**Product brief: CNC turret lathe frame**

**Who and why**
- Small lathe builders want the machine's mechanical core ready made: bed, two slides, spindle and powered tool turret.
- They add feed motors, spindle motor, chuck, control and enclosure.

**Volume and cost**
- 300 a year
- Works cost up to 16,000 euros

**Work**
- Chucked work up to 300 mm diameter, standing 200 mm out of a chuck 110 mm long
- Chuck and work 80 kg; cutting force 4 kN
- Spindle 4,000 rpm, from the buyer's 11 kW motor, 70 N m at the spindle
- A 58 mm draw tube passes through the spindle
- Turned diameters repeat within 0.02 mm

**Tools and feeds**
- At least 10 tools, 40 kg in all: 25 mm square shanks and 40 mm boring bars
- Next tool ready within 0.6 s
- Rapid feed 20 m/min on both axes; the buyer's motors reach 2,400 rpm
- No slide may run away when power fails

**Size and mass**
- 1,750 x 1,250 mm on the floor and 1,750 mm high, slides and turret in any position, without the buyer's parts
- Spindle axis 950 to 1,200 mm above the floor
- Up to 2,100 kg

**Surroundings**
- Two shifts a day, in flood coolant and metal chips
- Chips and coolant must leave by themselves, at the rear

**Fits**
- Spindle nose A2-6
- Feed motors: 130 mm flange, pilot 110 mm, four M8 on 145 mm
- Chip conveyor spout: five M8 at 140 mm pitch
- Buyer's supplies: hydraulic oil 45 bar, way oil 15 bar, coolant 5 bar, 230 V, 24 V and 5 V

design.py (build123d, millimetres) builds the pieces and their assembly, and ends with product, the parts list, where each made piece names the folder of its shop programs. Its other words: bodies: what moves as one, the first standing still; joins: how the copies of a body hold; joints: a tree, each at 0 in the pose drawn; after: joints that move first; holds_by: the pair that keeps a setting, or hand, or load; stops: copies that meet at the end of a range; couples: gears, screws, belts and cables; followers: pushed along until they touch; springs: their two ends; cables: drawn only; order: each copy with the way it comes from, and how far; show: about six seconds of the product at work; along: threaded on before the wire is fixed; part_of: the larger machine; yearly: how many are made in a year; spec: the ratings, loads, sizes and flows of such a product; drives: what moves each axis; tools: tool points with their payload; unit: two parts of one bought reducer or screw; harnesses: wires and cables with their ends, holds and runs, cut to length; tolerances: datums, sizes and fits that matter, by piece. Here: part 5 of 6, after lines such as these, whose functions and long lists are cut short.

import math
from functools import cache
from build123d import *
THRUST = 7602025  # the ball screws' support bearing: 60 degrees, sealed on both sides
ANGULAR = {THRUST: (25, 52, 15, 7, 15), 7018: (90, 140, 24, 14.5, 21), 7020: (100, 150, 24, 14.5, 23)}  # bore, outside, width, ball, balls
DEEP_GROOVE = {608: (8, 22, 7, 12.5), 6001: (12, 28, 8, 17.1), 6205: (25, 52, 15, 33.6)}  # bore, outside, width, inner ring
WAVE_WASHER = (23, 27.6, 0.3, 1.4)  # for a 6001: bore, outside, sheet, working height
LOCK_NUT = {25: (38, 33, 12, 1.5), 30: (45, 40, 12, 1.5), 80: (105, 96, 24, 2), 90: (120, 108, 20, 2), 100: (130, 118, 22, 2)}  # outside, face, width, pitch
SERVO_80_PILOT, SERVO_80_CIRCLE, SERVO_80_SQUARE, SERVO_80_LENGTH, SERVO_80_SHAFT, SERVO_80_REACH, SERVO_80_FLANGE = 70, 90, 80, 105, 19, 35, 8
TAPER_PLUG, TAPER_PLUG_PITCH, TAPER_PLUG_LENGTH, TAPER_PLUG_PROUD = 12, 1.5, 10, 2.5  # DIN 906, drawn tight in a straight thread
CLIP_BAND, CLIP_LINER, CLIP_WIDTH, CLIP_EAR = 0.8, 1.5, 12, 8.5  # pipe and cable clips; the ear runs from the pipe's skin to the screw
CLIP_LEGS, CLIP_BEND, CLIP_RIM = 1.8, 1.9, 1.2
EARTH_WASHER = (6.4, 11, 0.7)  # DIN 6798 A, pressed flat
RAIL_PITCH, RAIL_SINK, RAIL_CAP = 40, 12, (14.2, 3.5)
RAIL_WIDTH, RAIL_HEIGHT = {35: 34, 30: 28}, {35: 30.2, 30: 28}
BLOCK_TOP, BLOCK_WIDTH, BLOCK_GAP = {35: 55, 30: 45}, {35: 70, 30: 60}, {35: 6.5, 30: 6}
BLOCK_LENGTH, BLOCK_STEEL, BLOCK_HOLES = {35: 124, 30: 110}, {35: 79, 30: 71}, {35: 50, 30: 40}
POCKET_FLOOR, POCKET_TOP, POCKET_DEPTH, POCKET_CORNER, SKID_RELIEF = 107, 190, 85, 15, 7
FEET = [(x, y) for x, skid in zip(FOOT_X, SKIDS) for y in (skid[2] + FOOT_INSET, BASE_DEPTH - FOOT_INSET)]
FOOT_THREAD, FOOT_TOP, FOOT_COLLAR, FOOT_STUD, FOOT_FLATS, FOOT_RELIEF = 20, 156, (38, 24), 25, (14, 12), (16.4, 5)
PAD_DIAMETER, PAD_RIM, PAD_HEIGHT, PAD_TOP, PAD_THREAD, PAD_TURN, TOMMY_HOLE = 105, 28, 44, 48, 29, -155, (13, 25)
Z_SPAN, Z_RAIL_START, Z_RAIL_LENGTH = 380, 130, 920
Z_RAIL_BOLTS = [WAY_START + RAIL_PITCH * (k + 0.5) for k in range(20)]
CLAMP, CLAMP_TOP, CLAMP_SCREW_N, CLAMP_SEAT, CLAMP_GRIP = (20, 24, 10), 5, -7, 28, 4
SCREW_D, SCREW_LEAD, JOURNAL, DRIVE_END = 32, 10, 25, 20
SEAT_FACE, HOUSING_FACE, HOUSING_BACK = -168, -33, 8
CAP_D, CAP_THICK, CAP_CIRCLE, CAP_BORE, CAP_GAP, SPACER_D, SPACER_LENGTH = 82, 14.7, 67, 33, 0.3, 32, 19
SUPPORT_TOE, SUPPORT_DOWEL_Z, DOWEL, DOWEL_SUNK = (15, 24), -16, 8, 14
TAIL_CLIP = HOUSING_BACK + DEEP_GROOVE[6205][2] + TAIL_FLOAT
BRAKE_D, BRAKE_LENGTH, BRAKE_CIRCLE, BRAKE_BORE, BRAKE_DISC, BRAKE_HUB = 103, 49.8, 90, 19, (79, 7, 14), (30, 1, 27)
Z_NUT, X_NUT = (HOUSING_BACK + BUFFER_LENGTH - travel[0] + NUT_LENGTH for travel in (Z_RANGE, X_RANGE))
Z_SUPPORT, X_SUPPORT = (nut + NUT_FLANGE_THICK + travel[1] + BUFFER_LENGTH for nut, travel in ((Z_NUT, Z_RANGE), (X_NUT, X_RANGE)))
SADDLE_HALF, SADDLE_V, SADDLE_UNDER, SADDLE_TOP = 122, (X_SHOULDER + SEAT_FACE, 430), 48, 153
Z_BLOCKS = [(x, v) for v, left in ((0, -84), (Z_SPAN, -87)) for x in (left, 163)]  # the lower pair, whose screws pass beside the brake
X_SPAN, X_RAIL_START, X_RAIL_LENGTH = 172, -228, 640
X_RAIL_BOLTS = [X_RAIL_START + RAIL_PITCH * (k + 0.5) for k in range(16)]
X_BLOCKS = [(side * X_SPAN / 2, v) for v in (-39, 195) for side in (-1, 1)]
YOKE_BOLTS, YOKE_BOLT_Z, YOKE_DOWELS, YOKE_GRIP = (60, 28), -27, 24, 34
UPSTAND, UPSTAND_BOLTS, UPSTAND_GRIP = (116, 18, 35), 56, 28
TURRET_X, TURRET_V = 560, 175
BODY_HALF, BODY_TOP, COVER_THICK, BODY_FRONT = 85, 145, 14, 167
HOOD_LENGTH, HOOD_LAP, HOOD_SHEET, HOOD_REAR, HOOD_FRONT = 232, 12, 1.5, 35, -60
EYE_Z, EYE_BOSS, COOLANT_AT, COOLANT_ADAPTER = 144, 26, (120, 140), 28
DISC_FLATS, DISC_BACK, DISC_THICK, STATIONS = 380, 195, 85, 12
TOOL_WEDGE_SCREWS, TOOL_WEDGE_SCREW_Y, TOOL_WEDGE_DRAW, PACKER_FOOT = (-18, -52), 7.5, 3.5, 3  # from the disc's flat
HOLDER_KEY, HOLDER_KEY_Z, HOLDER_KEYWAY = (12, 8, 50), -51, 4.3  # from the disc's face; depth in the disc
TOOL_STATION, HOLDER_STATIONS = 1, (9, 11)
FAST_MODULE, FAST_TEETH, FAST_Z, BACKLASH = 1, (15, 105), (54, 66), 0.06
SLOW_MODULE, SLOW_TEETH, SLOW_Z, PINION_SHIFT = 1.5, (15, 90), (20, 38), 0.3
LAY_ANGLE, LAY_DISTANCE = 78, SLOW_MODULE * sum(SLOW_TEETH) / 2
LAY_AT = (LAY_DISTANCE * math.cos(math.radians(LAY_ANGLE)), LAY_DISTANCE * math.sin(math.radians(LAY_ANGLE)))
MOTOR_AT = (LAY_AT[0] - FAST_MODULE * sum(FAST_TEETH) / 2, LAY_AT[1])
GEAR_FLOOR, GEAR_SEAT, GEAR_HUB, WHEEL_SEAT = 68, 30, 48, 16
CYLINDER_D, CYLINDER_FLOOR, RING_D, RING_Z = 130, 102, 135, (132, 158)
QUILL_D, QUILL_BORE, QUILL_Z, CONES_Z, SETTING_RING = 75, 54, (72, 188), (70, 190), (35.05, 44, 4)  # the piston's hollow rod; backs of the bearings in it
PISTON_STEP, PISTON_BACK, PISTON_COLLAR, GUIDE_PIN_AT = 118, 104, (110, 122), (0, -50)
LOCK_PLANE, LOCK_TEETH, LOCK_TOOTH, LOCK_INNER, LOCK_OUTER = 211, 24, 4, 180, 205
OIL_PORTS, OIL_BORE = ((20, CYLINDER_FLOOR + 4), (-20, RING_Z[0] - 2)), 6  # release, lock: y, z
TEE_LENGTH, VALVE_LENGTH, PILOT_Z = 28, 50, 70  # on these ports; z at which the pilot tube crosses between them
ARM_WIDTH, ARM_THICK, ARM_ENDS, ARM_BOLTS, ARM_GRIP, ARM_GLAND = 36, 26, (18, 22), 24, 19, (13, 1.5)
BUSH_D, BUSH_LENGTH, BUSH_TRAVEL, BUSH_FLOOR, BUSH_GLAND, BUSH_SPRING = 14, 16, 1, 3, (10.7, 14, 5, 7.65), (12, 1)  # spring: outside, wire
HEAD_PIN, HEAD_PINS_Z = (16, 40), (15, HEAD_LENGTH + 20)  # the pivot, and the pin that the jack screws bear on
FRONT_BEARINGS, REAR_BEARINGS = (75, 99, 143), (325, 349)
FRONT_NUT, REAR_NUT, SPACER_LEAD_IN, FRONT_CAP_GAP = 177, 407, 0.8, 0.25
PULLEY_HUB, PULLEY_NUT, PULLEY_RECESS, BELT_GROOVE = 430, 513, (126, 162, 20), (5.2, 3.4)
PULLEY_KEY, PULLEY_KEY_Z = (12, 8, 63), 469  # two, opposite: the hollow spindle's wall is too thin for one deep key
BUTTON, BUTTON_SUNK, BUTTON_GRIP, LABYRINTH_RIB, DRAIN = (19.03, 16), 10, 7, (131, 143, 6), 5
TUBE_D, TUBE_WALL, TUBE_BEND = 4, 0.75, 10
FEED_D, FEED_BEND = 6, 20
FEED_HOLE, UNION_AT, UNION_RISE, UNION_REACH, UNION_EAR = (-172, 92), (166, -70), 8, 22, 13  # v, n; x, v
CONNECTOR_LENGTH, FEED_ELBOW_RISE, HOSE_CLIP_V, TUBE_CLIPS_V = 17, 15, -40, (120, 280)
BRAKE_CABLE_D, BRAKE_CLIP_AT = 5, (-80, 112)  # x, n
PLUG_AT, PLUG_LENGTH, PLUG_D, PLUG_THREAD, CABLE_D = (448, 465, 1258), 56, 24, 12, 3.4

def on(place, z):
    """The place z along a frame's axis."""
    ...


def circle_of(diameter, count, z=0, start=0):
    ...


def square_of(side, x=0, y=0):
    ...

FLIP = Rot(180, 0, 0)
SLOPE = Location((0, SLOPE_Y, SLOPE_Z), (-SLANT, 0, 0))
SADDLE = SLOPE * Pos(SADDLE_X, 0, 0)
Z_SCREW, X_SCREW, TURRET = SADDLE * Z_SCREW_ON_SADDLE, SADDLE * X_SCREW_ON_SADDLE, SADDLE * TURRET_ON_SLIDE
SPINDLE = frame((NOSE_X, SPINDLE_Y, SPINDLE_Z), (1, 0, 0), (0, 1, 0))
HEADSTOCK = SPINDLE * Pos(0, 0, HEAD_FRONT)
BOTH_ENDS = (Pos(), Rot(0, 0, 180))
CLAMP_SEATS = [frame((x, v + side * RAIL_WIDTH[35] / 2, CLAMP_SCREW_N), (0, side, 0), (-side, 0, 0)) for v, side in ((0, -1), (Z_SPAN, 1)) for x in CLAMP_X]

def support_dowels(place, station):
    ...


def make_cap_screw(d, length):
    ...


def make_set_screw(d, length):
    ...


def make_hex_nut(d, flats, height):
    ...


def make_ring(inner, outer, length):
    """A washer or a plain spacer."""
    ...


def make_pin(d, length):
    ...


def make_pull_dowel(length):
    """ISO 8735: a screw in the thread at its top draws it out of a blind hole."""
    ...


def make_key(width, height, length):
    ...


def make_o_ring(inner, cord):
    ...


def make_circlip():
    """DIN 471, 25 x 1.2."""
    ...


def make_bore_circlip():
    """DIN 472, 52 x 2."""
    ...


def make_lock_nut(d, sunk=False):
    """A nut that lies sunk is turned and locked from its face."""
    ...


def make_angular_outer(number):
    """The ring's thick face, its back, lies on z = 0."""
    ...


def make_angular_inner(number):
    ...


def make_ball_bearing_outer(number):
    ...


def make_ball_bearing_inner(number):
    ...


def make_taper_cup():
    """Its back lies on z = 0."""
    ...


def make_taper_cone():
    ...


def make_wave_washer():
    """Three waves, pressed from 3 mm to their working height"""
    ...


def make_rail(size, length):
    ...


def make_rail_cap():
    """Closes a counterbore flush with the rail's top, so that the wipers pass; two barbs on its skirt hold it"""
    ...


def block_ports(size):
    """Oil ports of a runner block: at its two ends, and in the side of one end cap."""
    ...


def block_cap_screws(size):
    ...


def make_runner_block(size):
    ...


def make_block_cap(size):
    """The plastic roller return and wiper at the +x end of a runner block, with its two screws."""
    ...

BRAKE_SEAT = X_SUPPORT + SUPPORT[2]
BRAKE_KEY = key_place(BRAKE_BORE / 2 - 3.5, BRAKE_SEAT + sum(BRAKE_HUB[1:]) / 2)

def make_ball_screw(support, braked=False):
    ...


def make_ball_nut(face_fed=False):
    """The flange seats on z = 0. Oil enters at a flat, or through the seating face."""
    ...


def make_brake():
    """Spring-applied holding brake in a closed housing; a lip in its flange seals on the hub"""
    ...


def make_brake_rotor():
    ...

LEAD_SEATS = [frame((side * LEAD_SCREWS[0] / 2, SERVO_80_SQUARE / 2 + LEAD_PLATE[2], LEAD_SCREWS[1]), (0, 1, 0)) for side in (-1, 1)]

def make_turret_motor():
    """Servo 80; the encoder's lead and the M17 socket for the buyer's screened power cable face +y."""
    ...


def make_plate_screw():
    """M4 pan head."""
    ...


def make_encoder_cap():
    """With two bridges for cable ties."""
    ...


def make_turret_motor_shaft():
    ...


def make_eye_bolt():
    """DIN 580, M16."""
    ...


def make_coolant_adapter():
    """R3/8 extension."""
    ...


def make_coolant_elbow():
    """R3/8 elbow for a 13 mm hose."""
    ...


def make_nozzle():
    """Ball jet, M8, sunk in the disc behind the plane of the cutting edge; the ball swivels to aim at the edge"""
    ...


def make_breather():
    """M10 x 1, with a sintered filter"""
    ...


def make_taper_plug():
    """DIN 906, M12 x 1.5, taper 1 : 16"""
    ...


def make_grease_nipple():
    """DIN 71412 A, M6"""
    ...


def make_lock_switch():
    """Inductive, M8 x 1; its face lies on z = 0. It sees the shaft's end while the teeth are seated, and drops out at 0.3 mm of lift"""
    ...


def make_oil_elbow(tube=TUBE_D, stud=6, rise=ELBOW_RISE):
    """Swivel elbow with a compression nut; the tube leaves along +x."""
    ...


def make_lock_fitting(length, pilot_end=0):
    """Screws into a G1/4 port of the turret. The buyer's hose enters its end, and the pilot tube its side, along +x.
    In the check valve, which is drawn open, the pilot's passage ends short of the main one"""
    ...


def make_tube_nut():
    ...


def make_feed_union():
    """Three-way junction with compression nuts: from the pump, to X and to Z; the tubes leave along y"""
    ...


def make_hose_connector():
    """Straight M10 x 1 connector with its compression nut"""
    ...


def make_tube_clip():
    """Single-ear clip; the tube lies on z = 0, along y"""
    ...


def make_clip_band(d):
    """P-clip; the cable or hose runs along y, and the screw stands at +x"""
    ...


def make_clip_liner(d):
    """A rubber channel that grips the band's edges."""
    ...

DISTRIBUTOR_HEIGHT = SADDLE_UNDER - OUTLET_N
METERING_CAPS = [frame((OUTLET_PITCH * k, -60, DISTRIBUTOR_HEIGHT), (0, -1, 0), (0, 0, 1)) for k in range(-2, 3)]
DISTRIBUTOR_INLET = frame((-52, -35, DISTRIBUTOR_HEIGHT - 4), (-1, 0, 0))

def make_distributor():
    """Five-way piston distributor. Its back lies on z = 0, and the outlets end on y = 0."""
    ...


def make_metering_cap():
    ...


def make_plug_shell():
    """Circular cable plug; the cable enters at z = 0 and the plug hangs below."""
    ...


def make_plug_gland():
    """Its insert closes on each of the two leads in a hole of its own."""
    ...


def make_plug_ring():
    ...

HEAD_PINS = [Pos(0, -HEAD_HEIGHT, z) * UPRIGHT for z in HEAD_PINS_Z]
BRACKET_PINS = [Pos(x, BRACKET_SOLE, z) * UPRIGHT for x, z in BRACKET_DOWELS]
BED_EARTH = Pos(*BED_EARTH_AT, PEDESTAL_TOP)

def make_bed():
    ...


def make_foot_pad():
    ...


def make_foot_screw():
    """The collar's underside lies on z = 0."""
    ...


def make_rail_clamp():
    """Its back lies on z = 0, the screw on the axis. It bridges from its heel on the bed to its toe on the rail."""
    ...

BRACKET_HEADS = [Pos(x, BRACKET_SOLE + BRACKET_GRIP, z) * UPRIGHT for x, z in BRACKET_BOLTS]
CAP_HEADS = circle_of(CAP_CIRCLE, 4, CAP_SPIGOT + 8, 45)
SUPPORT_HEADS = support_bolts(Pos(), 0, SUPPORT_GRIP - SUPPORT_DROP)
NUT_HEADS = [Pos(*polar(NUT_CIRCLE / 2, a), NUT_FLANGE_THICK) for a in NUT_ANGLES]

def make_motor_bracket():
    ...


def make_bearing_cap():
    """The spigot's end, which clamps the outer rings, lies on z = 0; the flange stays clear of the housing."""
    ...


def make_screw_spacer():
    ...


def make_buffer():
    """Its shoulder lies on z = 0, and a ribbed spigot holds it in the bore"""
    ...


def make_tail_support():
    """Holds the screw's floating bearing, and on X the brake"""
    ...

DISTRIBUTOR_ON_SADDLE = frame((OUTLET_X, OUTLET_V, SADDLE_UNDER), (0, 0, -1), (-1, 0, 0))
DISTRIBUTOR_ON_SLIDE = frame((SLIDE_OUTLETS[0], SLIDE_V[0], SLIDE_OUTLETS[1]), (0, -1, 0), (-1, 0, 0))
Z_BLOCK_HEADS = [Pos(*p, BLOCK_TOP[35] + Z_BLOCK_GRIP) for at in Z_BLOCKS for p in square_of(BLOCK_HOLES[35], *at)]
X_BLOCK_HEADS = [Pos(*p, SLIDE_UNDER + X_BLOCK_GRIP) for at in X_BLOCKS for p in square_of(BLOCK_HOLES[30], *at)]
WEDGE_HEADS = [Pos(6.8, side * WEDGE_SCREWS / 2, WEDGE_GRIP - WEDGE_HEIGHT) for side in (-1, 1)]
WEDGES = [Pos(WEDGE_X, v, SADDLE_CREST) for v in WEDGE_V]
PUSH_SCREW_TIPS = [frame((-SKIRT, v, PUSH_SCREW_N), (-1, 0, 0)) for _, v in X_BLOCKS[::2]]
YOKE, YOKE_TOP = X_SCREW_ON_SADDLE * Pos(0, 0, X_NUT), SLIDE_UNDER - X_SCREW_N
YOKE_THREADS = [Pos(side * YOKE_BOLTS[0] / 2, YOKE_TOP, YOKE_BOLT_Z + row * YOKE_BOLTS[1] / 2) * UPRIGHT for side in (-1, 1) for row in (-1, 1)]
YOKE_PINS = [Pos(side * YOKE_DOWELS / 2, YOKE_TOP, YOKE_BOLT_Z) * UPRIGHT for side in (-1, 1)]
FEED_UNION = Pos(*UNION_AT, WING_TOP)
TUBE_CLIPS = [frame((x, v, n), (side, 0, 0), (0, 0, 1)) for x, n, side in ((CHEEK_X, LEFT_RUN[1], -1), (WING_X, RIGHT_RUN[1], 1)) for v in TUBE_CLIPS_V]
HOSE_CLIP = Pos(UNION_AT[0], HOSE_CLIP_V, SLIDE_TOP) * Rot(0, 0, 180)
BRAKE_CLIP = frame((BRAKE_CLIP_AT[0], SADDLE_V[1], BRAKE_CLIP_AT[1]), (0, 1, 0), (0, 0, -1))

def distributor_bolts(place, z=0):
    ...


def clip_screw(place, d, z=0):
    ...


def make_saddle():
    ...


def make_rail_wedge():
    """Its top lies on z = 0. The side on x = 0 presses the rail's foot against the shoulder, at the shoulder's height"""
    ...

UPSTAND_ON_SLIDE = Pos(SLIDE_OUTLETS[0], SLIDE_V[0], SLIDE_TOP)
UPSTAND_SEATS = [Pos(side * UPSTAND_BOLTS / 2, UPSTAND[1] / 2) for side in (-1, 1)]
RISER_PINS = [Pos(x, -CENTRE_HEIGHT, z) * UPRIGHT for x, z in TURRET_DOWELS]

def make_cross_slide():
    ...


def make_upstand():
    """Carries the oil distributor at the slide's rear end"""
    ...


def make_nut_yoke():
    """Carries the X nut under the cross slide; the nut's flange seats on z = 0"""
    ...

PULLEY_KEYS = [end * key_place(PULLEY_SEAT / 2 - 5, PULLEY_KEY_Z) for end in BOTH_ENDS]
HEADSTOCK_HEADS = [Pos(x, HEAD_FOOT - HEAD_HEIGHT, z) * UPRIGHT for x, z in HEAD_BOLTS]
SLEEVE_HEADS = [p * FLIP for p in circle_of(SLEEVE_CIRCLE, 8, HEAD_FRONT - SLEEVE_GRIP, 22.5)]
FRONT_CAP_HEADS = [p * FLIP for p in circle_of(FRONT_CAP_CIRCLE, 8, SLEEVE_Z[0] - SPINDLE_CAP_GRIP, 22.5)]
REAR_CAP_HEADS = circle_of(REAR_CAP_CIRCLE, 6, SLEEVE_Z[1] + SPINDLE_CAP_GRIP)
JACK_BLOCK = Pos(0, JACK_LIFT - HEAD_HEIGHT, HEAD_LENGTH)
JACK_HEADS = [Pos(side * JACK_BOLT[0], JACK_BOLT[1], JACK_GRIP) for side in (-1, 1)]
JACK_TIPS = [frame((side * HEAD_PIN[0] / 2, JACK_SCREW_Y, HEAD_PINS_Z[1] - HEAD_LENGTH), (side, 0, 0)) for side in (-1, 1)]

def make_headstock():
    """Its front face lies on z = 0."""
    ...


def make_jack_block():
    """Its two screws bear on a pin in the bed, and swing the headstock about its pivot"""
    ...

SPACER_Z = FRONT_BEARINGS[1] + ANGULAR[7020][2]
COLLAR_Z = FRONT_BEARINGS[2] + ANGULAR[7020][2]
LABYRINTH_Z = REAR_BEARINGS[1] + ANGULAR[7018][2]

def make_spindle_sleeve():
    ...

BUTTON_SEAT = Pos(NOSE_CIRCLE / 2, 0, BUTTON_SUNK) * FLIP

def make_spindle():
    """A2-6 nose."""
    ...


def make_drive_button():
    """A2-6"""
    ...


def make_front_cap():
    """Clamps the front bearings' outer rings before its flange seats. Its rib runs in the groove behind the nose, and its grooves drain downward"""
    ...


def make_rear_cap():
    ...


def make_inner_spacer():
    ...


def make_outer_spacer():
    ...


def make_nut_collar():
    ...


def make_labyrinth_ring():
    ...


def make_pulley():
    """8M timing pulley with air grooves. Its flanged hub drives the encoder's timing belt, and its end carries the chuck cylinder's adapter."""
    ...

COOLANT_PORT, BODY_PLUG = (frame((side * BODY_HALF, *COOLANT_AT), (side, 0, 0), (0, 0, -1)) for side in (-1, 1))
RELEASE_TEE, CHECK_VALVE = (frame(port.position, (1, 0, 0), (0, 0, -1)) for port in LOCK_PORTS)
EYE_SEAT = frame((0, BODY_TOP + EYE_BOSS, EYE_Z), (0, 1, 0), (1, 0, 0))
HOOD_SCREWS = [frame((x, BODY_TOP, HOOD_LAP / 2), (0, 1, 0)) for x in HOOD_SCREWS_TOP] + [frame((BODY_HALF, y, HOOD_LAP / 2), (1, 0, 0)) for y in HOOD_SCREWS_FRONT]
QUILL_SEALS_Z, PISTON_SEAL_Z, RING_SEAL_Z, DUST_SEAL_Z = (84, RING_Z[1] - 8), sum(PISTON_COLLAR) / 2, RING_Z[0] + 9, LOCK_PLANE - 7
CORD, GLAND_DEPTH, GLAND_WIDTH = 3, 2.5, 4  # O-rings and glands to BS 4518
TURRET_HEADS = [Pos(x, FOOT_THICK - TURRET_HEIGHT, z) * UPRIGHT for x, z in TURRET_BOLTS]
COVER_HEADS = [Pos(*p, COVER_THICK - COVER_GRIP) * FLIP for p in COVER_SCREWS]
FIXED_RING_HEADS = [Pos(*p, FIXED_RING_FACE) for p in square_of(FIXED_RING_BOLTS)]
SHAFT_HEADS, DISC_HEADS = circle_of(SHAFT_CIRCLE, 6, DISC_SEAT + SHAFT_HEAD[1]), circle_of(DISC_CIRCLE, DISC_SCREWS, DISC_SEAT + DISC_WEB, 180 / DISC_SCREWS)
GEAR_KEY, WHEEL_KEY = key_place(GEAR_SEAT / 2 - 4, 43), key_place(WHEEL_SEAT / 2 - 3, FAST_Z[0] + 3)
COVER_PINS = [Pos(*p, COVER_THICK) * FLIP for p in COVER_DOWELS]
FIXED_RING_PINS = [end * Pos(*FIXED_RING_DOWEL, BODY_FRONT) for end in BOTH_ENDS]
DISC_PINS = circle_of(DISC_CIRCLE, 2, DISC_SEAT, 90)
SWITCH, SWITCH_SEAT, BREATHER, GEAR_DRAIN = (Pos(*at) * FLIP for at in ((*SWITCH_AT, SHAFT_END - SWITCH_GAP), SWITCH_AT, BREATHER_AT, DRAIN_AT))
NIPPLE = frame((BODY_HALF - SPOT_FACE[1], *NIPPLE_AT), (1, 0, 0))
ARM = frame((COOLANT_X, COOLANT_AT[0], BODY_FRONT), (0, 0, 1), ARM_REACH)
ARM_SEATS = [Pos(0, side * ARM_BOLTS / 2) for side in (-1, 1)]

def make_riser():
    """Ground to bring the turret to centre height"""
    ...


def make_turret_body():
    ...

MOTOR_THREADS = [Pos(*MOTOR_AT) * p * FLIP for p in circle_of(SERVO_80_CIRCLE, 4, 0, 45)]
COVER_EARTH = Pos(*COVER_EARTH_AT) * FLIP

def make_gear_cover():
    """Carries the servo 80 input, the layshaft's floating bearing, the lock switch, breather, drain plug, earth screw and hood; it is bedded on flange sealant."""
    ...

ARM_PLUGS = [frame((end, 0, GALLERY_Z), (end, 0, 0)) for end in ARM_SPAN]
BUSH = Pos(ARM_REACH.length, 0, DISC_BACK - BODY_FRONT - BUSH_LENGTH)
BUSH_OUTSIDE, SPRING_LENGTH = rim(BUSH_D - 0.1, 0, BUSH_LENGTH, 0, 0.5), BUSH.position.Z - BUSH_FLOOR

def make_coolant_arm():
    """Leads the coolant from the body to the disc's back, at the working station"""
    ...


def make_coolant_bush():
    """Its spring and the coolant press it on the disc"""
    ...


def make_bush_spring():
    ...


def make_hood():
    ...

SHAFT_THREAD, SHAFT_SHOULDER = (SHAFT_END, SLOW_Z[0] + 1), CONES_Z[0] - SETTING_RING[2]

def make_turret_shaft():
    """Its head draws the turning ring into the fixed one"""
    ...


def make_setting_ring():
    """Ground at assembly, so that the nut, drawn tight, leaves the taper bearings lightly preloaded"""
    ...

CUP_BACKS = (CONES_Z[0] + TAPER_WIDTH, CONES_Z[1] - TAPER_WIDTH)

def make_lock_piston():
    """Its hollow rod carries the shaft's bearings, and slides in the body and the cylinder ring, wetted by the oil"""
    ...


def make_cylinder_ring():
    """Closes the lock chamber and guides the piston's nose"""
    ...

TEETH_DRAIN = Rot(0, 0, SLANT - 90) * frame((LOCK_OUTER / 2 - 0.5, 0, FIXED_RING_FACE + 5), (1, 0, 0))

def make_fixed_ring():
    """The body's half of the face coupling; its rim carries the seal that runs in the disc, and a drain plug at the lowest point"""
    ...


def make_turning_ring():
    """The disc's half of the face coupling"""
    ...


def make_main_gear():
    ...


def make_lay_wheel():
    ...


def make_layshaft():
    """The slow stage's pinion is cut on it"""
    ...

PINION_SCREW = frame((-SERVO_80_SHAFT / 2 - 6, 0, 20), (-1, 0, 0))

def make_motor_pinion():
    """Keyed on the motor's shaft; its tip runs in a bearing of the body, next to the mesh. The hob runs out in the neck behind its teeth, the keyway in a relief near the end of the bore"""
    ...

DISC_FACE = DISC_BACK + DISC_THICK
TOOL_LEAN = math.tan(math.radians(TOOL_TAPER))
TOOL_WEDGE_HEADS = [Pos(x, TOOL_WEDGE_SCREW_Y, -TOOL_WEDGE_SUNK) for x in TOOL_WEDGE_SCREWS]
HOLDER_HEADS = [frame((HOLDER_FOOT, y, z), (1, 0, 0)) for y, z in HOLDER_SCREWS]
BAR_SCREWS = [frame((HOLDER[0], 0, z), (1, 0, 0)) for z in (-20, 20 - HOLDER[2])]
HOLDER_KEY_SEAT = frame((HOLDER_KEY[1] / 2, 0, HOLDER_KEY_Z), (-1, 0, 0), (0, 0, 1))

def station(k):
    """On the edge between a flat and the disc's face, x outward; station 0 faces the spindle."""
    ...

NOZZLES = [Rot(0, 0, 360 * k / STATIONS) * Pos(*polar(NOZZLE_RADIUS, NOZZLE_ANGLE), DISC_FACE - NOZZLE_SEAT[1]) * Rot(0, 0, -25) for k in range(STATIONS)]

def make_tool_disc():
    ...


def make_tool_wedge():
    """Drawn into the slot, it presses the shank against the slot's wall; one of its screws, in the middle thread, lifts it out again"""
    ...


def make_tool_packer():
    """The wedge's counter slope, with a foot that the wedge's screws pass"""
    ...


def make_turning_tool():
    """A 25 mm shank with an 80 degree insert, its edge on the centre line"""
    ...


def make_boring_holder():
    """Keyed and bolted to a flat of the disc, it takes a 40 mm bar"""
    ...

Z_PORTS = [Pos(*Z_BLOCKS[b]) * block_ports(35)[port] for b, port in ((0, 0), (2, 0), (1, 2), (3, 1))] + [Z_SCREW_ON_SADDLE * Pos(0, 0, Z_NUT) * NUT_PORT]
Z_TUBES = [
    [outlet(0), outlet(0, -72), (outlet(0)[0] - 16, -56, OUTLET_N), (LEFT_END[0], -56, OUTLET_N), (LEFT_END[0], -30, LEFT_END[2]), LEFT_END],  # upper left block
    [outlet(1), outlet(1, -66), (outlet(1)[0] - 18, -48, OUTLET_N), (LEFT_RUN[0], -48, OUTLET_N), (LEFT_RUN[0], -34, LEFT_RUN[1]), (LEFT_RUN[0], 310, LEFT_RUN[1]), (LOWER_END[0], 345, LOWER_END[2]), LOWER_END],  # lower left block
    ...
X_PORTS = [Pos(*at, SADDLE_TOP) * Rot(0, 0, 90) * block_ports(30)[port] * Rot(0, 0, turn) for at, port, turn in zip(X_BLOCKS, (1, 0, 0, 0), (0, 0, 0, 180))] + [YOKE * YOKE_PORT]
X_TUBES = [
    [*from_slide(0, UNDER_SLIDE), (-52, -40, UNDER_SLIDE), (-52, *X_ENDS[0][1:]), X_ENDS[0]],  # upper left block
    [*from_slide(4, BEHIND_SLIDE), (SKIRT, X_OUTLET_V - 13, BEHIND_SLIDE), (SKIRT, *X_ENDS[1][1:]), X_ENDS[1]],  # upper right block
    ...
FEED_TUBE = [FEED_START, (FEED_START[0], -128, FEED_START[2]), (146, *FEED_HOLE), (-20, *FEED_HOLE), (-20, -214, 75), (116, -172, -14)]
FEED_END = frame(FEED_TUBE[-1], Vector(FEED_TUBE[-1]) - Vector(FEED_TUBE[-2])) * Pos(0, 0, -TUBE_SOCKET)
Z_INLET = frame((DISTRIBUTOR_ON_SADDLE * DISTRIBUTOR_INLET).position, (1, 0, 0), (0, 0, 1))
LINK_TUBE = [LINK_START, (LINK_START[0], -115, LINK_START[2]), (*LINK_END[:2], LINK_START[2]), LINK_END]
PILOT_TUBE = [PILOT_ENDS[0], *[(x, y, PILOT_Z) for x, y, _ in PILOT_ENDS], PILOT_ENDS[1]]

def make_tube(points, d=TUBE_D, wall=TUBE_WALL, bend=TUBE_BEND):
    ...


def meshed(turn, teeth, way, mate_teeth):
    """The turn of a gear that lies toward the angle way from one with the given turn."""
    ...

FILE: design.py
def seal(d, z, way):
    """An O-ring in its gland in the turret."""
    return on(TURRET, z) * make_o_ring(seal_size(d, way), CORD)


def seal_size(d, way):
    return d + way * GLAND_DEPTH - CORD


FEEDS = (Z_SCREW, X_SCREW)
THRUST_WIDTH = ANGULAR[THRUST][2]
THRUST_BEARINGS = [on(feed, -THRUST_WIDTH) * way for feed in FEEDS for way in (Pos(), FLIP)]  # back to back
BEARING_CAPS = [on(feed, -2 * THRUST_WIDTH) * FLIP for feed in FEEDS]
NUTS, SUPPORTS = (on(Z_SCREW, Z_NUT), on(X_SCREW, X_NUT)), (on(Z_SCREW, Z_SUPPORT), on(X_SCREW, X_SUPPORT))
BRAKE = on(X_SCREW, BRAKE_SEAT)
DISTRIBUTORS = (SADDLE * DISTRIBUTOR_ON_SADDLE, SADDLE * DISTRIBUTOR_ON_SLIDE)
RAIL_CAPS = [SLOPE * Pos(x, v, RAIL_HEIGHT[35]) for v in (0, Z_SPAN) for x in Z_RAIL_BOLTS] + [SADDLE * Pos(side * X_SPAN / 2, v, SADDLE_TOP + RAIL_HEIGHT[30]) for side in (-1, 1) for v in X_RAIL_BOLTS]
BLOCKS = [(Pos(*at), 35) for at in Z_BLOCKS] + [(Pos(*at, SADDLE_TOP) * Rot(0, 0, 90), 30) for at in X_BLOCKS]
# Three of each block's four oil ports are spare
SPARE_PORTS = [SADDLE * spot for place, size in BLOCKS for end in BOTH_ENDS for port in block_ports(size)[1:] if min(((spot := place * end * port).position - fed.position).length for fed in Z_PORTS + X_PORTS) > 1]
FRONT_SET = [on(SPINDLE, FRONT_BEARINGS[1]) * FLIP, on(SPINDLE, SPACER_Z) * FLIP, on(SPINDLE, FRONT_BEARINGS[2])]  # a tandem pair, back to back with a third
REAR_SET = [on(SPINDLE, REAR_BEARINGS[1]) * way for way in (FLIP, Pos())]
LAY_TURN = meshed(0, SLOW_TEETH[1], LAY_ANGLE, SLOW_TEETH[0])
LAYSHAFT = TURRET * Pos(*LAY_AT) * Rot(0, 0, LAY_TURN)
LAY_BEARINGS = (on(LAYSHAFT, GEAR_FLOOR), on(LAYSHAFT, COVER_THICK - DEEP_GROOVE[6001][2]))
TURRET_BEARINGS = (on(TURRET, CUP_BACKS[0]) * FLIP, on(TURRET, CUP_BACKS[1]))  # back to back
MOTOR = TURRET * Pos(*MOTOR_AT) * Rot(0, 0, 180)

ROTOR = TURRET * Pos(*MOTOR_AT) * Rot(0, 0, meshed(LAY_TURN, FAST_TEETH[1], 180, FAST_TEETH[0]))
# In an empty slot the wedge is drawn down to the packer's foot
TOOL_SLOTS = [(TURRET * station(k), 0 if k == TOOL_STATION else TOOL_WEDGE_DRAW) for k in range(STATIONS)]
HOLDERS = [TURRET * station(k) for k in HOLDER_STATIONS]
EARTH_POINTS = (BED_EARTH, TURRET * COVER_EARTH)

if __name__ == "__main__":
    screw = make_cap_screw
    pad, foot_screw, foot_washer, foot_nut = make_foot_pad(), make_foot_screw(), make_ring(21, 37, 3), make_hex_nut(FOOT_THREAD, 30, 18)
    clamp, rail_wedge, bearing_cap, spacer, buffer, support = make_rail_clamp(), make_rail_wedge(), make_bearing_cap(), make_screw_spacer(), make_buffer(), make_tail_support()
    screw_nut, circlip, distributor, metering_cap, oil_elbow = make_lock_nut(JOURNAL), make_circlip(), make_distributor(), make_metering_cap(), make_oil_elbow()
    rail_cap, tube_clip = make_rail_cap(), make_tube_clip()
    tool_wedge, tool_packer, holder, nozzle = make_tool_wedge(), make_tool_packer(), make_boring_holder(), make_nozzle()
    assembly = Compound(children=[
        Pos() * make_bed(),  # Bed-1
        *[Pos(*at) * Rot(0, 0, PAD_TURN) * pad for at in FEET],  # Foot pad
        *[Pos(*at, PAD_HEIGHT) * foot_screw for at in FEET],  # Levelling screw
        *[Pos(*at, POCKET_FLOOR) * foot_washer for at in FEET],  # Foot washer
        *[Pos(*at, POCKET_FLOOR + 3) * foot_nut for at in FEET],  # Foot nut
        *[SLOPE * Pos(Z_RAIL_START, v) * make_rail(35, Z_RAIL_LENGTH) for v in (0, Z_SPAN)],  # Z rail
        *[SLOPE * Pos(x, v, RAIL_HEIGHT[35] - RAIL_SINK) * screw(8, 35) for v in (0, Z_SPAN) for x in Z_RAIL_BOLTS],  # Z rail screw
        *[SLOPE * seat * clamp for seat in CLAMP_SEATS],  # Rail clamp
        *[on(SLOPE * seat, CLAMP_GRIP) * screw(6, 12) for seat in CLAMP_SEATS],  # Rail clamp screw, thread lock
        *[SADDLE * Pos(*at) * make_runner_block(35) for at in Z_BLOCKS],  # Z block
        *[SADDLE * Pos(*at) * end * make_block_cap(35) for at in Z_BLOCKS for end in BOTH_ENDS],  # Z block end
        *[port * make_set_screw(6, 6) for port in SPARE_PORTS],  # Port plug
        *[place * rail_cap for place in RAIL_CAPS],  # Rail cap
        Z_SCREW * make_motor_bracket(),  # Motor bracket-1
        *[Z_SCREW * head * screw(10, 40) for head in BRACKET_HEADS],  # Bracket screw
        *[on(Z_SCREW * pin, -DOWEL_SUNK) * make_pull_dowel(40) for pin in BRACKET_PINS],  # Bracket dowel
        SADDLE * make_saddle(),  # Saddle-1
        *[SADDLE * head * screw(8, 30) for head in Z_BLOCK_HEADS],  # Z block screw
        *[SADDLE * Pos(side * X_SPAN / 2, X_RAIL_START, SADDLE_TOP) * Rot(0, 0, 90) * make_rail(30, X_RAIL_LENGTH) for side in (-1, 1)],  # X rail
        *[SADDLE * Pos(side * X_SPAN / 2, v, SADDLE_TOP + RAIL_HEIGHT[30] - RAIL_SINK) * screw(8, 30) for side in (-1, 1) for v in X_RAIL_BOLTS],  # X rail screw
        *[SADDLE * wedge * rail_wedge for wedge in WEDGES],  # Rail wedge
        *[SADDLE * wedge * head * screw(5, 16) for wedge in WEDGES for head in WEDGE_HEADS],  # Rail wedge screw
        *[SADDLE * Pos(*at, SADDLE_TOP) * Rot(0, 0, 90) * make_runner_block(30) for at in X_BLOCKS],  # X block
        *[SADDLE * Pos(*at, SADDLE_TOP) * Rot(0, 0, 90) * end * make_block_cap(30) for at in X_BLOCKS for end in BOTH_ENDS],  # X block end
        SADDLE * make_cross_slide(),  # Cross slide-1
        *[SADDLE * head * screw(8, 45) for head in X_BLOCK_HEADS],  # X block screw
        SADDLE * UPSTAND_ON_SLIDE * make_upstand(),  # Upstand-1
        *[on(SADDLE * UPSTAND_ON_SLIDE * seat, UPSTAND_GRIP) * screw(6, 40) for seat in UPSTAND_SEATS],  # Upstand screw
        SADDLE * YOKE * make_nut_yoke(),  # Nut yoke-1
        *[on(SADDLE * YOKE * seat, YOKE_GRIP) * screw(10, 50) for seat in YOKE_THREADS],  # Yoke screw
        *[on(SADDLE * YOKE * pin, -DOWEL_SUNK) * make_pin(DOWEL, 28) for pin in YOKE_PINS],  # Yoke dowel
        *[on(SADDLE * tip, 16) * make_set_screw(6, 16) for tip in PUSH_SCREW_TIPS],  # Push screw, thread lock
        Z_SCREW * make_ball_screw(Z_SUPPORT),  # Z ball screw-1
        X_SCREW * make_ball_screw(X_SUPPORT, braked=True),  # X ball screw-1
        NUTS[0] * make_ball_nut(),  # Z ball nut-1
        NUTS[1] * make_ball_nut(face_fed=True),  # X ball nut-1
        *[nut * head * screw(8, 25) for nut in NUTS for head in NUT_HEADS],  # Nut screw
        *[place * make_angular_outer(THRUST) for place in THRUST_BEARINGS],  # Thrust bearing outer
        *[place * make_angular_inner(THRUST) for place in THRUST_BEARINGS],  # Thrust bearing inner
        *[cap * bearing_cap for cap in BEARING_CAPS],  # Bearing cap
        *[cap * head * screw(6, 20) for cap in BEARING_CAPS for head in CAP_HEADS],  # Bearing cap screw
        *[cap * spacer for cap in BEARING_CAPS],  # Screw spacer
        *[on(cap, SPACER_LENGTH) * screw_nut for cap in BEARING_CAPS],  # Screw lock nut
        *[place * buffer for feed, tail in zip(FEEDS, SUPPORTS) for place in (on(feed, HOUSING_BACK), tail * FLIP)],  # Buffer
        *[place * support for place in SUPPORTS],  # Tail support
        *[place * head * screw(8, 80) for place in SUPPORTS for head in SUPPORT_HEADS],  # Support screw
        *[on(pin, -DOWEL_SUNK) * make_pull_dowel(28) for place in SUPPORTS for pin in support_dowels(place, 0)],  # Support dowel
        *[on(place, HOUSING_BACK) * make_ball_bearing_outer(6205) for place in SUPPORTS],  # Tail bearing outer
        *[on(place, HOUSING_BACK) * make_ball_bearing_inner(6205) for place in SUPPORTS],  # Tail bearing inner
        *[on(place, HOUSING_BACK + DEEP_GROOVE[6205][2]) * circlip for place in SUPPORTS],  # Circlip
        *[on(place, TAIL_CLIP) * make_bore_circlip() for place in SUPPORTS],  # Bore circlip
        BRAKE * make_brake(),  # Brake-1
        BRAKE * make_brake_rotor(),  # Brake rotor-1
        X_SCREW * BRAKE_KEY * make_key(6, 6, 20),  # Brake key-1
        *[BRAKE * head * screw(5, 60) for head in circle_of(BRAKE_CIRCLE, 3, BRAKE_LENGTH, 90)],  # Brake screw
        *[place * distributor for place in DISTRIBUTORS],  # Oil distributor
        *[place * cap * metering_cap for place in DISTRIBUTORS for cap in METERING_CAPS],  # Metering cap
        *[head * screw(6, 30) for place in DISTRIBUTORS for head in distributor_bolts(place, DISTRIBUTOR_HEIGHT)],  # Distributor screw
        *[SADDLE * port * oil_elbow for port in Z_PORTS + X_PORTS],  # Oil elbow
        SADDLE * make_tube(Z_TUBES[0]),  # Z upper left oil tube-1
        SADDLE * make_tube(Z_TUBES[1]),  # Z lower left oil tube-1
        SADDLE * make_tube(Z_TUBES[2]),  # Z upper right oil tube-1
        SADDLE * make_tube(Z_TUBES[3]),  # Z lower right oil tube-1
        SADDLE * make_tube(Z_TUBES[4]),  # Z nut oil tube-1
        SADDLE * make_tube(X_TUBES[0]),  # X upper left oil tube-1
        SADDLE * make_tube(X_TUBES[1]),  # X upper right oil tube-1
        SADDLE * make_tube(X_TUBES[2]),  # X lower left oil tube-1
        SADDLE * make_tube(X_TUBES[3]),  # X lower right oil tube-1
        SADDLE * make_tube(X_TUBES[4]),  # X nut oil tube-1
        *[SADDLE * place * tube_clip for place in TUBE_CLIPS],  # Tube clip
        *[clip_screw(SADDLE * place, TUBE_D, CLIP_BAND) * screw(5, 10) for place in TUBE_CLIPS],  # Clip screw, thread lock
        SADDLE * FEED_UNION * make_feed_union(),  # Feed union-1
        SADDLE * FEED_UNION * Pos(UNION_EAR, 0, 2 * UNION_RISE) * screw(5, 25),  # Union screw-1
        DISTRIBUTORS[1] * DISTRIBUTOR_INLET * make_hose_connector(),  # Hose connector-1
        SADDLE * HOSE_CLIP * make_clip_band(FEED_D),  # Hose clip band-1
        SADDLE * HOSE_CLIP * make_clip_liner(FEED_D),  # Hose clip liner-1
        SADDLE * BRAKE_CLIP * make_clip_band(BRAKE_CABLE_D),  # Cable clip band-1
        SADDLE * BRAKE_CLIP * make_clip_liner(BRAKE_CABLE_D),  # Cable clip liner-1
        *[clip_screw(SADDLE * place, d, CLIP_LEGS) * screw(5, 10) for place, d in ((BRAKE_CLIP, BRAKE_CABLE_D), (HOSE_CLIP, FEED_D))],  # Clip screw, thread lock
        SADDLE * make_tube(FEED_TUBE, FEED_D, 1, FEED_BEND),  # Feed tube-1
        SADDLE * FEED_END * make_tube_nut(),  # Feed tube nut-1
        SADDLE * Z_INLET * make_oil_elbow(FEED_D, 10, FEED_ELBOW_RISE),  # Feed elbow-1
        SADDLE * make_tube(LINK_TUBE, FEED_D, 1, FEED_BEND),  # Link tube-1
        HEADSTOCK * make_headstock(),  # Headstock-1
        *[HEADSTOCK * head * screw(16, 60) for head in HEADSTOCK_HEADS],  # Headstock screw
        *[on(HEADSTOCK * pin, -HEAD_PIN[1] / 2) * make_pin(*HEAD_PIN) for pin in HEAD_PINS],  # Headstock pin
        HEADSTOCK * JACK_BLOCK * make_jack_block(),  # Jack block-1
        *[HEADSTOCK * JACK_BLOCK * head * screw(8, 40) for head in JACK_HEADS],  # Jack block screw
        *[on(HEADSTOCK * JACK_BLOCK * tip, 30) * make_set_screw(10, 30) for tip in JACK_TIPS],  # Jack screw
        SPINDLE * make_spindle_sleeve(),  # Spindle sleeve-1
        *[SPINDLE * head * screw(12, 45) for head in SLEEVE_HEADS],  # Sleeve screw
        SPINDLE * make_spindle(),  # Spindle-1
        SPINDLE * BUTTON_SEAT * make_drive_button(),  # Drive button-1
        on(SPINDLE * BUTTON_SEAT, BUTTON_GRIP) * screw(8, 20),  # Button screw, thread lock-1
        SPINDLE * make_front_cap(),  # Front cap-1
        SPINDLE * make_rear_cap(),  # Rear cap-1
        *[SPINDLE * head * screw(8, 25) for head in FRONT_CAP_HEADS],  # Front cap screw
        *[SPINDLE * head * screw(8, 25) for head in REAR_CAP_HEADS],  # Rear cap screw
        *[place * make_angular_outer(7020) for place in FRONT_SET],  # Front bearing outer
        *[place * make_angular_inner(7020) for place in FRONT_SET],  # Front bearing inner
        *[place * make_angular_outer(7018) for place in REAR_SET],  # Rear bearing outer
        *[place * make_angular_inner(7018) for place in REAR_SET],  # Rear bearing inner
        on(SPINDLE, SPACER_Z) * make_inner_spacer(),  # Inner spacer-1
        on(SPINDLE, SPACER_Z) * make_outer_spacer(),  # Outer spacer-1
        on(SPINDLE, COLLAR_Z) * make_nut_collar(),  # Nut collar-1
        on(SPINDLE, FRONT_NUT) * make_lock_nut(100),  # Front lock nut-1
        on(SPINDLE, LABYRINTH_Z) * make_labyrinth_ring(),  # Labyrinth ring-1
        on(SPINDLE, REAR_NUT) * make_lock_nut(90),  # Rear lock nut-1
        *[SPINDLE * place * make_key(*PULLEY_KEY) for place in PULLEY_KEYS],  # Pulley key
        SPINDLE * make_pulley(),  # Pulley-1
        on(SPINDLE, PULLEY_NUT) * make_lock_nut(80, sunk=True),  # Pulley lock nut-1
        TURRET * make_riser(),  # Riser-1
        TURRET * make_turret_body(),  # Turret body-1
        *[TURRET * head * screw(12, 100) for head in TURRET_HEADS],  # Turret screw
        *[on(TURRET * pin, -DOWEL_SUNK) * make_pull_dowel(80) for pin in RISER_PINS],  # Turret dowel
        TURRET * EYE_SEAT * make_eye_bolt(),  # Eye bolt-1
        TURRET * COOLANT_PORT * make_coolant_adapter(),  # Coolant adapter-1
        on(TURRET * COOLANT_PORT, COOLANT_ADAPTER) * make_coolant_elbow(),  # Coolant elbow-1
        TURRET * CHECK_VALVE * make_lock_fitting(VALVE_LENGTH, OIL_BORE),  # Check valve-1
        TURRET * RELEASE_TEE * make_lock_fitting(TEE_LENGTH),  # Release tee-1
        TURRET * make_tube(PILOT_TUBE),  # Pilot tube-1
        TURRET * ARM * make_coolant_arm(),  # Coolant arm-1
        *[on(TURRET * ARM * seat, ARM_GRIP) * screw(6, 30) for seat in ARM_SEATS],  # Arm screw
        on(TURRET * ARM, ARM_GLAND[1] / 2) * make_o_ring(9, 2),  # Arm seal-1
        *[on(TURRET * place, TAPER_PLUG_PROUD) * make_taper_plug() for place in (BODY_PLUG, *ARM * ARM_PLUGS)],  # Gallery plug
        TURRET * ARM * BUSH * make_coolant_bush(),  # Coolant bush-1
        on(TURRET * ARM * BUSH, sum(BUSH_GLAND[2:]) / 2) * make_o_ring(10.5, 2),  # Bush seal-1
        on(TURRET * ARM * BUSH, -SPRING_LENGTH) * make_bush_spring(),  # Bush spring-1
        TURRET * NIPPLE * make_grease_nipple(),  # Grease nipple-1
        TURRET * SWITCH * make_lock_switch(),  # Lock switch-1
        TURRET * SWITCH_SEAT * make_hex_nut(8, 13, 4),  # Switch nut-1
        TURRET * BREATHER * make_breather(),  # Breather-1
        on(TURRET * GEAR_DRAIN, TAPER_PLUG_PROUD) * make_taper_plug(),  # Drain plug-1
        TURRET * Pos(*GUIDE_PIN_AT, CYLINDER_FLOOR - 15) * make_pin(10, 30),  # Guide pin-1
        TURRET * make_lock_piston(),  # Lock piston-1
        TURRET * make_cylinder_ring(),  # Cylinder ring-1
        TURRET * make_fixed_ring(),  # Fixed ring-1
        *[TURRET * head * screw(10, 35) for head in FIXED_RING_HEADS],  # Fixed ring screw
        *[on(TURRET * pin, -DOWEL_SUNK) * make_pull_dowel(28) for pin in FIXED_RING_PINS],  # Fixed ring dowel
        TURRET * TEETH_DRAIN * make_set_screw(6, 10),  # Ring drain screw, thread lock-1
        *[seal(QUILL_D, z, 1) for z in QUILL_SEALS_Z],  # Rod seal
        seal(CYLINDER_D, PISTON_SEAL_Z, -1),  # Piston seal-1
        seal(RING_D, RING_SEAL_Z, -1),  # Ring seal-1
        seal(LOCK_OUTER, DUST_SEAL_Z, -1),  # Dust seal-1
        TURRET * make_turning_ring(),  # Turning ring-1
        TURRET * make_turret_shaft(),  # Turret shaft-1
        *[TURRET * head * screw(8, 25) for head in SHAFT_HEADS],  # Shaft screw
        on(TURRET, SHAFT_SHOULDER) * make_setting_ring(),  # Setting ring-1
        *[place * make_taper_cup() for place in TURRET_BEARINGS],  # Turret bearing outer
        *[place * make_taper_cone() for place in TURRET_BEARINGS],  # Turret bearing inner
        TURRET * GEAR_KEY * make_key(8, 7, 32),  # Gear key-1
        TURRET * make_main_gear(),  # Main gear-1
        on(TURRET, SLOW_Z[0]) * FLIP * make_lock_nut(GEAR_SEAT),  # Gear lock nut-1
        LAYSHAFT * make_layshaft(),  # Layshaft-1
        LAYSHAFT * WHEEL_KEY * make_key(5, 5, 16),  # Wheel key-1
        LAYSHAFT * make_lay_wheel(),  # Lay wheel-1
        *[place * make_ball_bearing_outer(6001) for place in LAY_BEARINGS],  # Lay bearing outer
        *[place * make_ball_bearing_inner(6001) for place in LAY_BEARINGS],  # Lay bearing inner
        on(LAY_BEARINGS[1], -WAVE_WASHER[3]) * make_wave_washer(),  # Wave washer-1
        on(MOTOR, GEAR_FLOOR) * make_ball_bearing_outer(608),  # Pinion bearing outer-1
        on(MOTOR, GEAR_FLOOR) * make_ball_bearing_inner(608),  # Pinion bearing inner-1
        TURRET * make_gear_cover(),  # Gear cover-1
        *[TURRET * head * screw(6, 20) for head in COVER_HEADS],  # Cover screw
        *[on(TURRET * pin, -DOWEL_SUNK) * make_pull_dowel(28) for pin in COVER_PINS],  # Cover dowel
        MOTOR * make_turret_motor(),  # Turret motor-1
        MOTOR * make_encoder_cap(),  # Encoder cap-1
        *[MOTOR * seat * make_plate_screw() for seat in LEAD_SEATS],  # Lead plate screw
        *[on(TURRET * seat, SERVO_80_FLANGE) * screw(6, 20) for seat in MOTOR_THREADS],  # Motor screw, thread lock
        ROTOR * make_turret_motor_shaft(),  # Turret motor shaft-1
        ROTOR * make_motor_pinion(),  # Motor pinion-1
        ROTOR * PINION_SCREW * make_set_screw(5, 6),  # Pinion set screw, thread lock-1
        Pos(*PLUG_AT) * make_plug_gland(),  # Plug gland-1
        Pos(*PLUG_AT) * make_plug_shell(),  # Plug shell-1
        Pos(*PLUG_AT) * make_plug_ring(),  # Plug ring-1
        TURRET * make_hood(),  # Hood-1
        *[on(TURRET * seat, HOOD_SHEET) * screw(5, 10) for seat in HOOD_SCREWS],  # Hood screw, thread lock
        TURRET * make_tool_disc(),  # Tool disc-1
        *[TURRET * head * screw(10, 35) for head in DISC_HEADS],  # Disc screw
        *[on(TURRET * pin, -DOWEL_SUNK) * make_pull_dowel(40) for pin in DISC_PINS],  # Disc dowel
        *[TURRET * place * nozzle for place in NOZZLES],  # Coolant nozzle
        *[slot * tool_packer for slot, _ in TOOL_SLOTS],  # Tool packer
        *[slot * Pos(0, -draw * TOOL_LEAN, -draw) * tool_wedge for slot, draw in TOOL_SLOTS],  # Tool wedge

        *[on(slot * head, -draw) * screw(6, 30) for slot, draw in TOOL_SLOTS for head in TOOL_WEDGE_HEADS],  # Tool wedge screw
        TURRET * station(TOOL_STATION) * make_turning_tool(),  # Turning tool-1
        *[place * holder for place in HOLDERS],  # Boring holder
        *[place * HOLDER_KEY_SEAT * make_key(*HOLDER_KEY) for place in HOLDERS],  # Holder key
        *[place * head * screw(10, 30) for place in HOLDERS for head in HOLDER_HEADS],  # Holder screw
        *[place * seat * make_set_screw(10, 10) for place in HOLDERS for seat in BAR_SCREWS],  # Bar set screw
        *[place * make_ring(*EARTH_WASHER) for place in EARTH_POINTS],  # Earth washer
        *[on(place, EARTH_WASHER[2]) * screw(6, 12) for place in EARTH_POINTS],  # Earth screw
    ])


# ======== Product


def copies(name, last, first=1, step=1):
    return [f"{name}-{k}" for k in range(first, last + 1, step)]


def share(name, count, k):
    """The k-th lot, from 0, of count copies."""
    return copies(name, count * (k + 1), count * k + 1)


def rings(name, k):
    return [f"{name} outer-{k}", f"{name} inner-{k}"]


def point(place, x=0, y=0, z=0):
    return list((place * Pos(x, y, z)).position)


def way(place, x=0, y=0, z=0):
    return list((place * Pos(x, y, z)).position - place.position)


def thread(male, d, pitch, start, end, place=Pos()):
    return {"male": male, "d": d, "pitch": pitch, "from": point(place, z=start), "to": point(place, z=end)}


def made(folder, material, finish, *threads):
    return {"folder": folder, "material": material, "finish": finish, **({"threads": list(threads)} if threads else {})}


def bought(name, grams, finish="steel", *threads, material="steel", **more):
    return {"bought": name, "grams": grams, "finish": finish, "material": material, **({"threads": list(threads)} if threads else {}), **more}


def lock_nut(d, grams, locked="radial screws"):
    outside, _, width, pitch = LOCK_NUT[d]
    return bought(f"precision lock nut M{d} x {pitch}, {outside} x {width}, {locked}", grams, BLACK, thread(False, d, pitch, 0, width))


def bearing(name, title, outer, inner):
    return {f"{name} outer": bought(title, outer), f"{name} inner": bought(title, inner)}


def ball_screw(axis, support, grams, *ports):
    end = support + HOUSING_BACK
    title = f"heavy ball screw and nut {SCREW_D} x {SCREW_LEAD}, ground, thread {end}, 48 kN"
    return {f"{axis} ball screw": bought(title, grams, "steel", thread(True, JOURNAL, 1.5, -65, -47)), f"{axis} ball nut": bought(title, 827, "steel", *ports)}


def guide(axis, size, length, rail_grams, block_grams):
    title = f"profile rail carriage, roller {size}, square, standard length, preloaded"
    holes = [thread(False, 8, 1.25, BLOCK_TOP[size], BLOCK_TOP[size] - 12, Pos(*p)) for p in square_of(BLOCK_HOLES[size])]
    holes += [thread(False, 3, 0.5, 0, -8, end * seat) for end in BOTH_ENDS for seat in block_cap_screws(size)]
    cap = [thread(False, 6, 1, 0, -7, port) for port in block_ports(size)[1:]] + [thread(True, 3, 0.5, 0, -6, seat) for seat in block_cap_screws(size)]
    return {f"{axis} rail": bought(f"heavy profile rail, roller {size}, {length} long", rail_grams), f"{axis} block": bought(title, block_grams, "steel", *holes),
            f"{axis} block end": bought(title, 60, "black plastic", *cap, material="PA6-GF30")}


def p_clip(name, d):
    title = f"P-clip {d} mm, band {CLIP_WIDTH} wide, rubber-lined steel, M5"
    return {f"{name} band": bought(title, 4.4, "zinc steel"), f"{name} liner": bought(title, 0.7, "black rubber", material="rubber", flexible=True)}


def bored(*points, ra=0.8):
    return [{"at": list(at), "size": "H7", "ra": ra} for at in points]


def close_placed(places):
    return [{"at": point(place, z=-4), "size": "H7", "position": 0.02} for place in places]


def toleranced(datums, features):
    return {"general": "ISO 2768-mK", "datums": [list(at) for at in datums], "features": features}


def cap_tie(at):
    return {"tie": "Encoder cap-1", "at": point(MOTOR, *at, PLUG_AT[0] - TURRET_X), "along": UP}


def put(names, towards, travel):
    return {"put": [names] if isinstance(names, str) else names, "from": towards, "travel": travel}


def led(names, *path):
    return {"put": [names] if isinstance(names, str) else names, "path": [list(move) for move in path]}


IRON, C45, ALLOY, GEAR_STEEL = "cast iron GJL-300", "steel C45", "alloy steel 42CrMo4", "case-hardening steel 16MnCr5"
GREY, BLACK, BLUE = "#55595e paint", "blackened steel", "#2f5fc4 plastic"
PLUG, PLUG_PARTS = "circular signal cable plug, 9 pins, 60 V 3 A, IP68, two-hole gland insert", ["Plug gland-1", "Plug shell-1", "Plug ring-1"]
SERVO = "turret servo motor with absolute encoder and shaft seal, 80 flange, 230 V 1000 W, 3.18 N m, 3000 rpm, high-inertia rotor 2 kg cm2"
HOLDING_BRAKE = "spring-applied brake 8 N m, 24 V, enclosed IP65, bore 19, 103 x 49.8, flange"
DISTRIBUTOR = "piston oil distributor, 5 outlets for 4 mm tube, 0.16 cm3 a stroke, 15 bar"
OIL_TUBES = [f"{fed} oil tube" for fed in ("Z upper left", "Z lower left", "Z upper right", "Z lower right", "Z nut", "X upper left", "X upper right", "X lower left", "X lower right", "X nut")]
CAP_SCREWS = {  # class 12.9
    "Z rail screw": "M8x35", "Rail clamp screw, thread lock": "M6x12", "Bracket screw": "M10x40", "Z block screw": "M8x30", "X rail screw": "M8x30", "Rail wedge screw": "M5x16",
    "X block screw": "M8x45", "Nut screw": "M8x25", "Bearing cap screw": "M6x20", "Support screw": "M8x80", "Brake screw": "M5x60", "Distributor screw": "M6x30",
    "Headstock screw": "M16x60", "Sleeve screw": "M12x45", "Front cap screw": "M8x25", "Rear cap screw": "M8x25", "Turret screw": "M12x100", "Fixed ring screw": "M10x35", "Shaft screw": "M8x25",
    "Yoke screw": "M10x50", "Upstand screw": "M6x40", "Button screw, thread lock": "M8x20", "Arm screw": "M6x30", "Clip screw, thread lock": "M5x10", "Union screw": "M5x25", "Jack block screw": "M8x40",
    "Cover screw": "M6x20", "Motor screw, thread lock": "M6x20", "Hood screw, thread lock": "M5x10", "Disc screw": "M10x35", "Tool wedge screw": "M6x30", "Holder screw": "M10x30",
}
DOWELS = {"Yoke dowel": "8x28", "Headstock pin": "16x40"}
PULL_DOWELS = {"Bracket dowel": 40, "Support dowel": 28, "Turret dowel": 80, "Fixed ring dowel": 28, "Cover dowel": 28, "Disc dowel": 40}
SEALS = {"Rod seal": (QUILL_D, 1), "Piston seal": (CYLINDER_D, -1), "Ring seal": (RING_D, -1), "Dust seal": (LOCK_OUTER, -1)}
RIGHT, LEFT, UP, DOWN = [1, 0, 0], [-1, 0, 0], [0, 0, 1], [0, 0, -1]
DOWNHILL, UPHILL, OFF_SLOPE, UNDER_SLOPE = way(SLOPE, y=1), way(SLOPE, y=-1), way(SLOPE, z=1), way(SLOPE, z=-1)
TOOL_POINT = point(TURRET, DISC_FLATS / 2, 0, DISC_FACE)
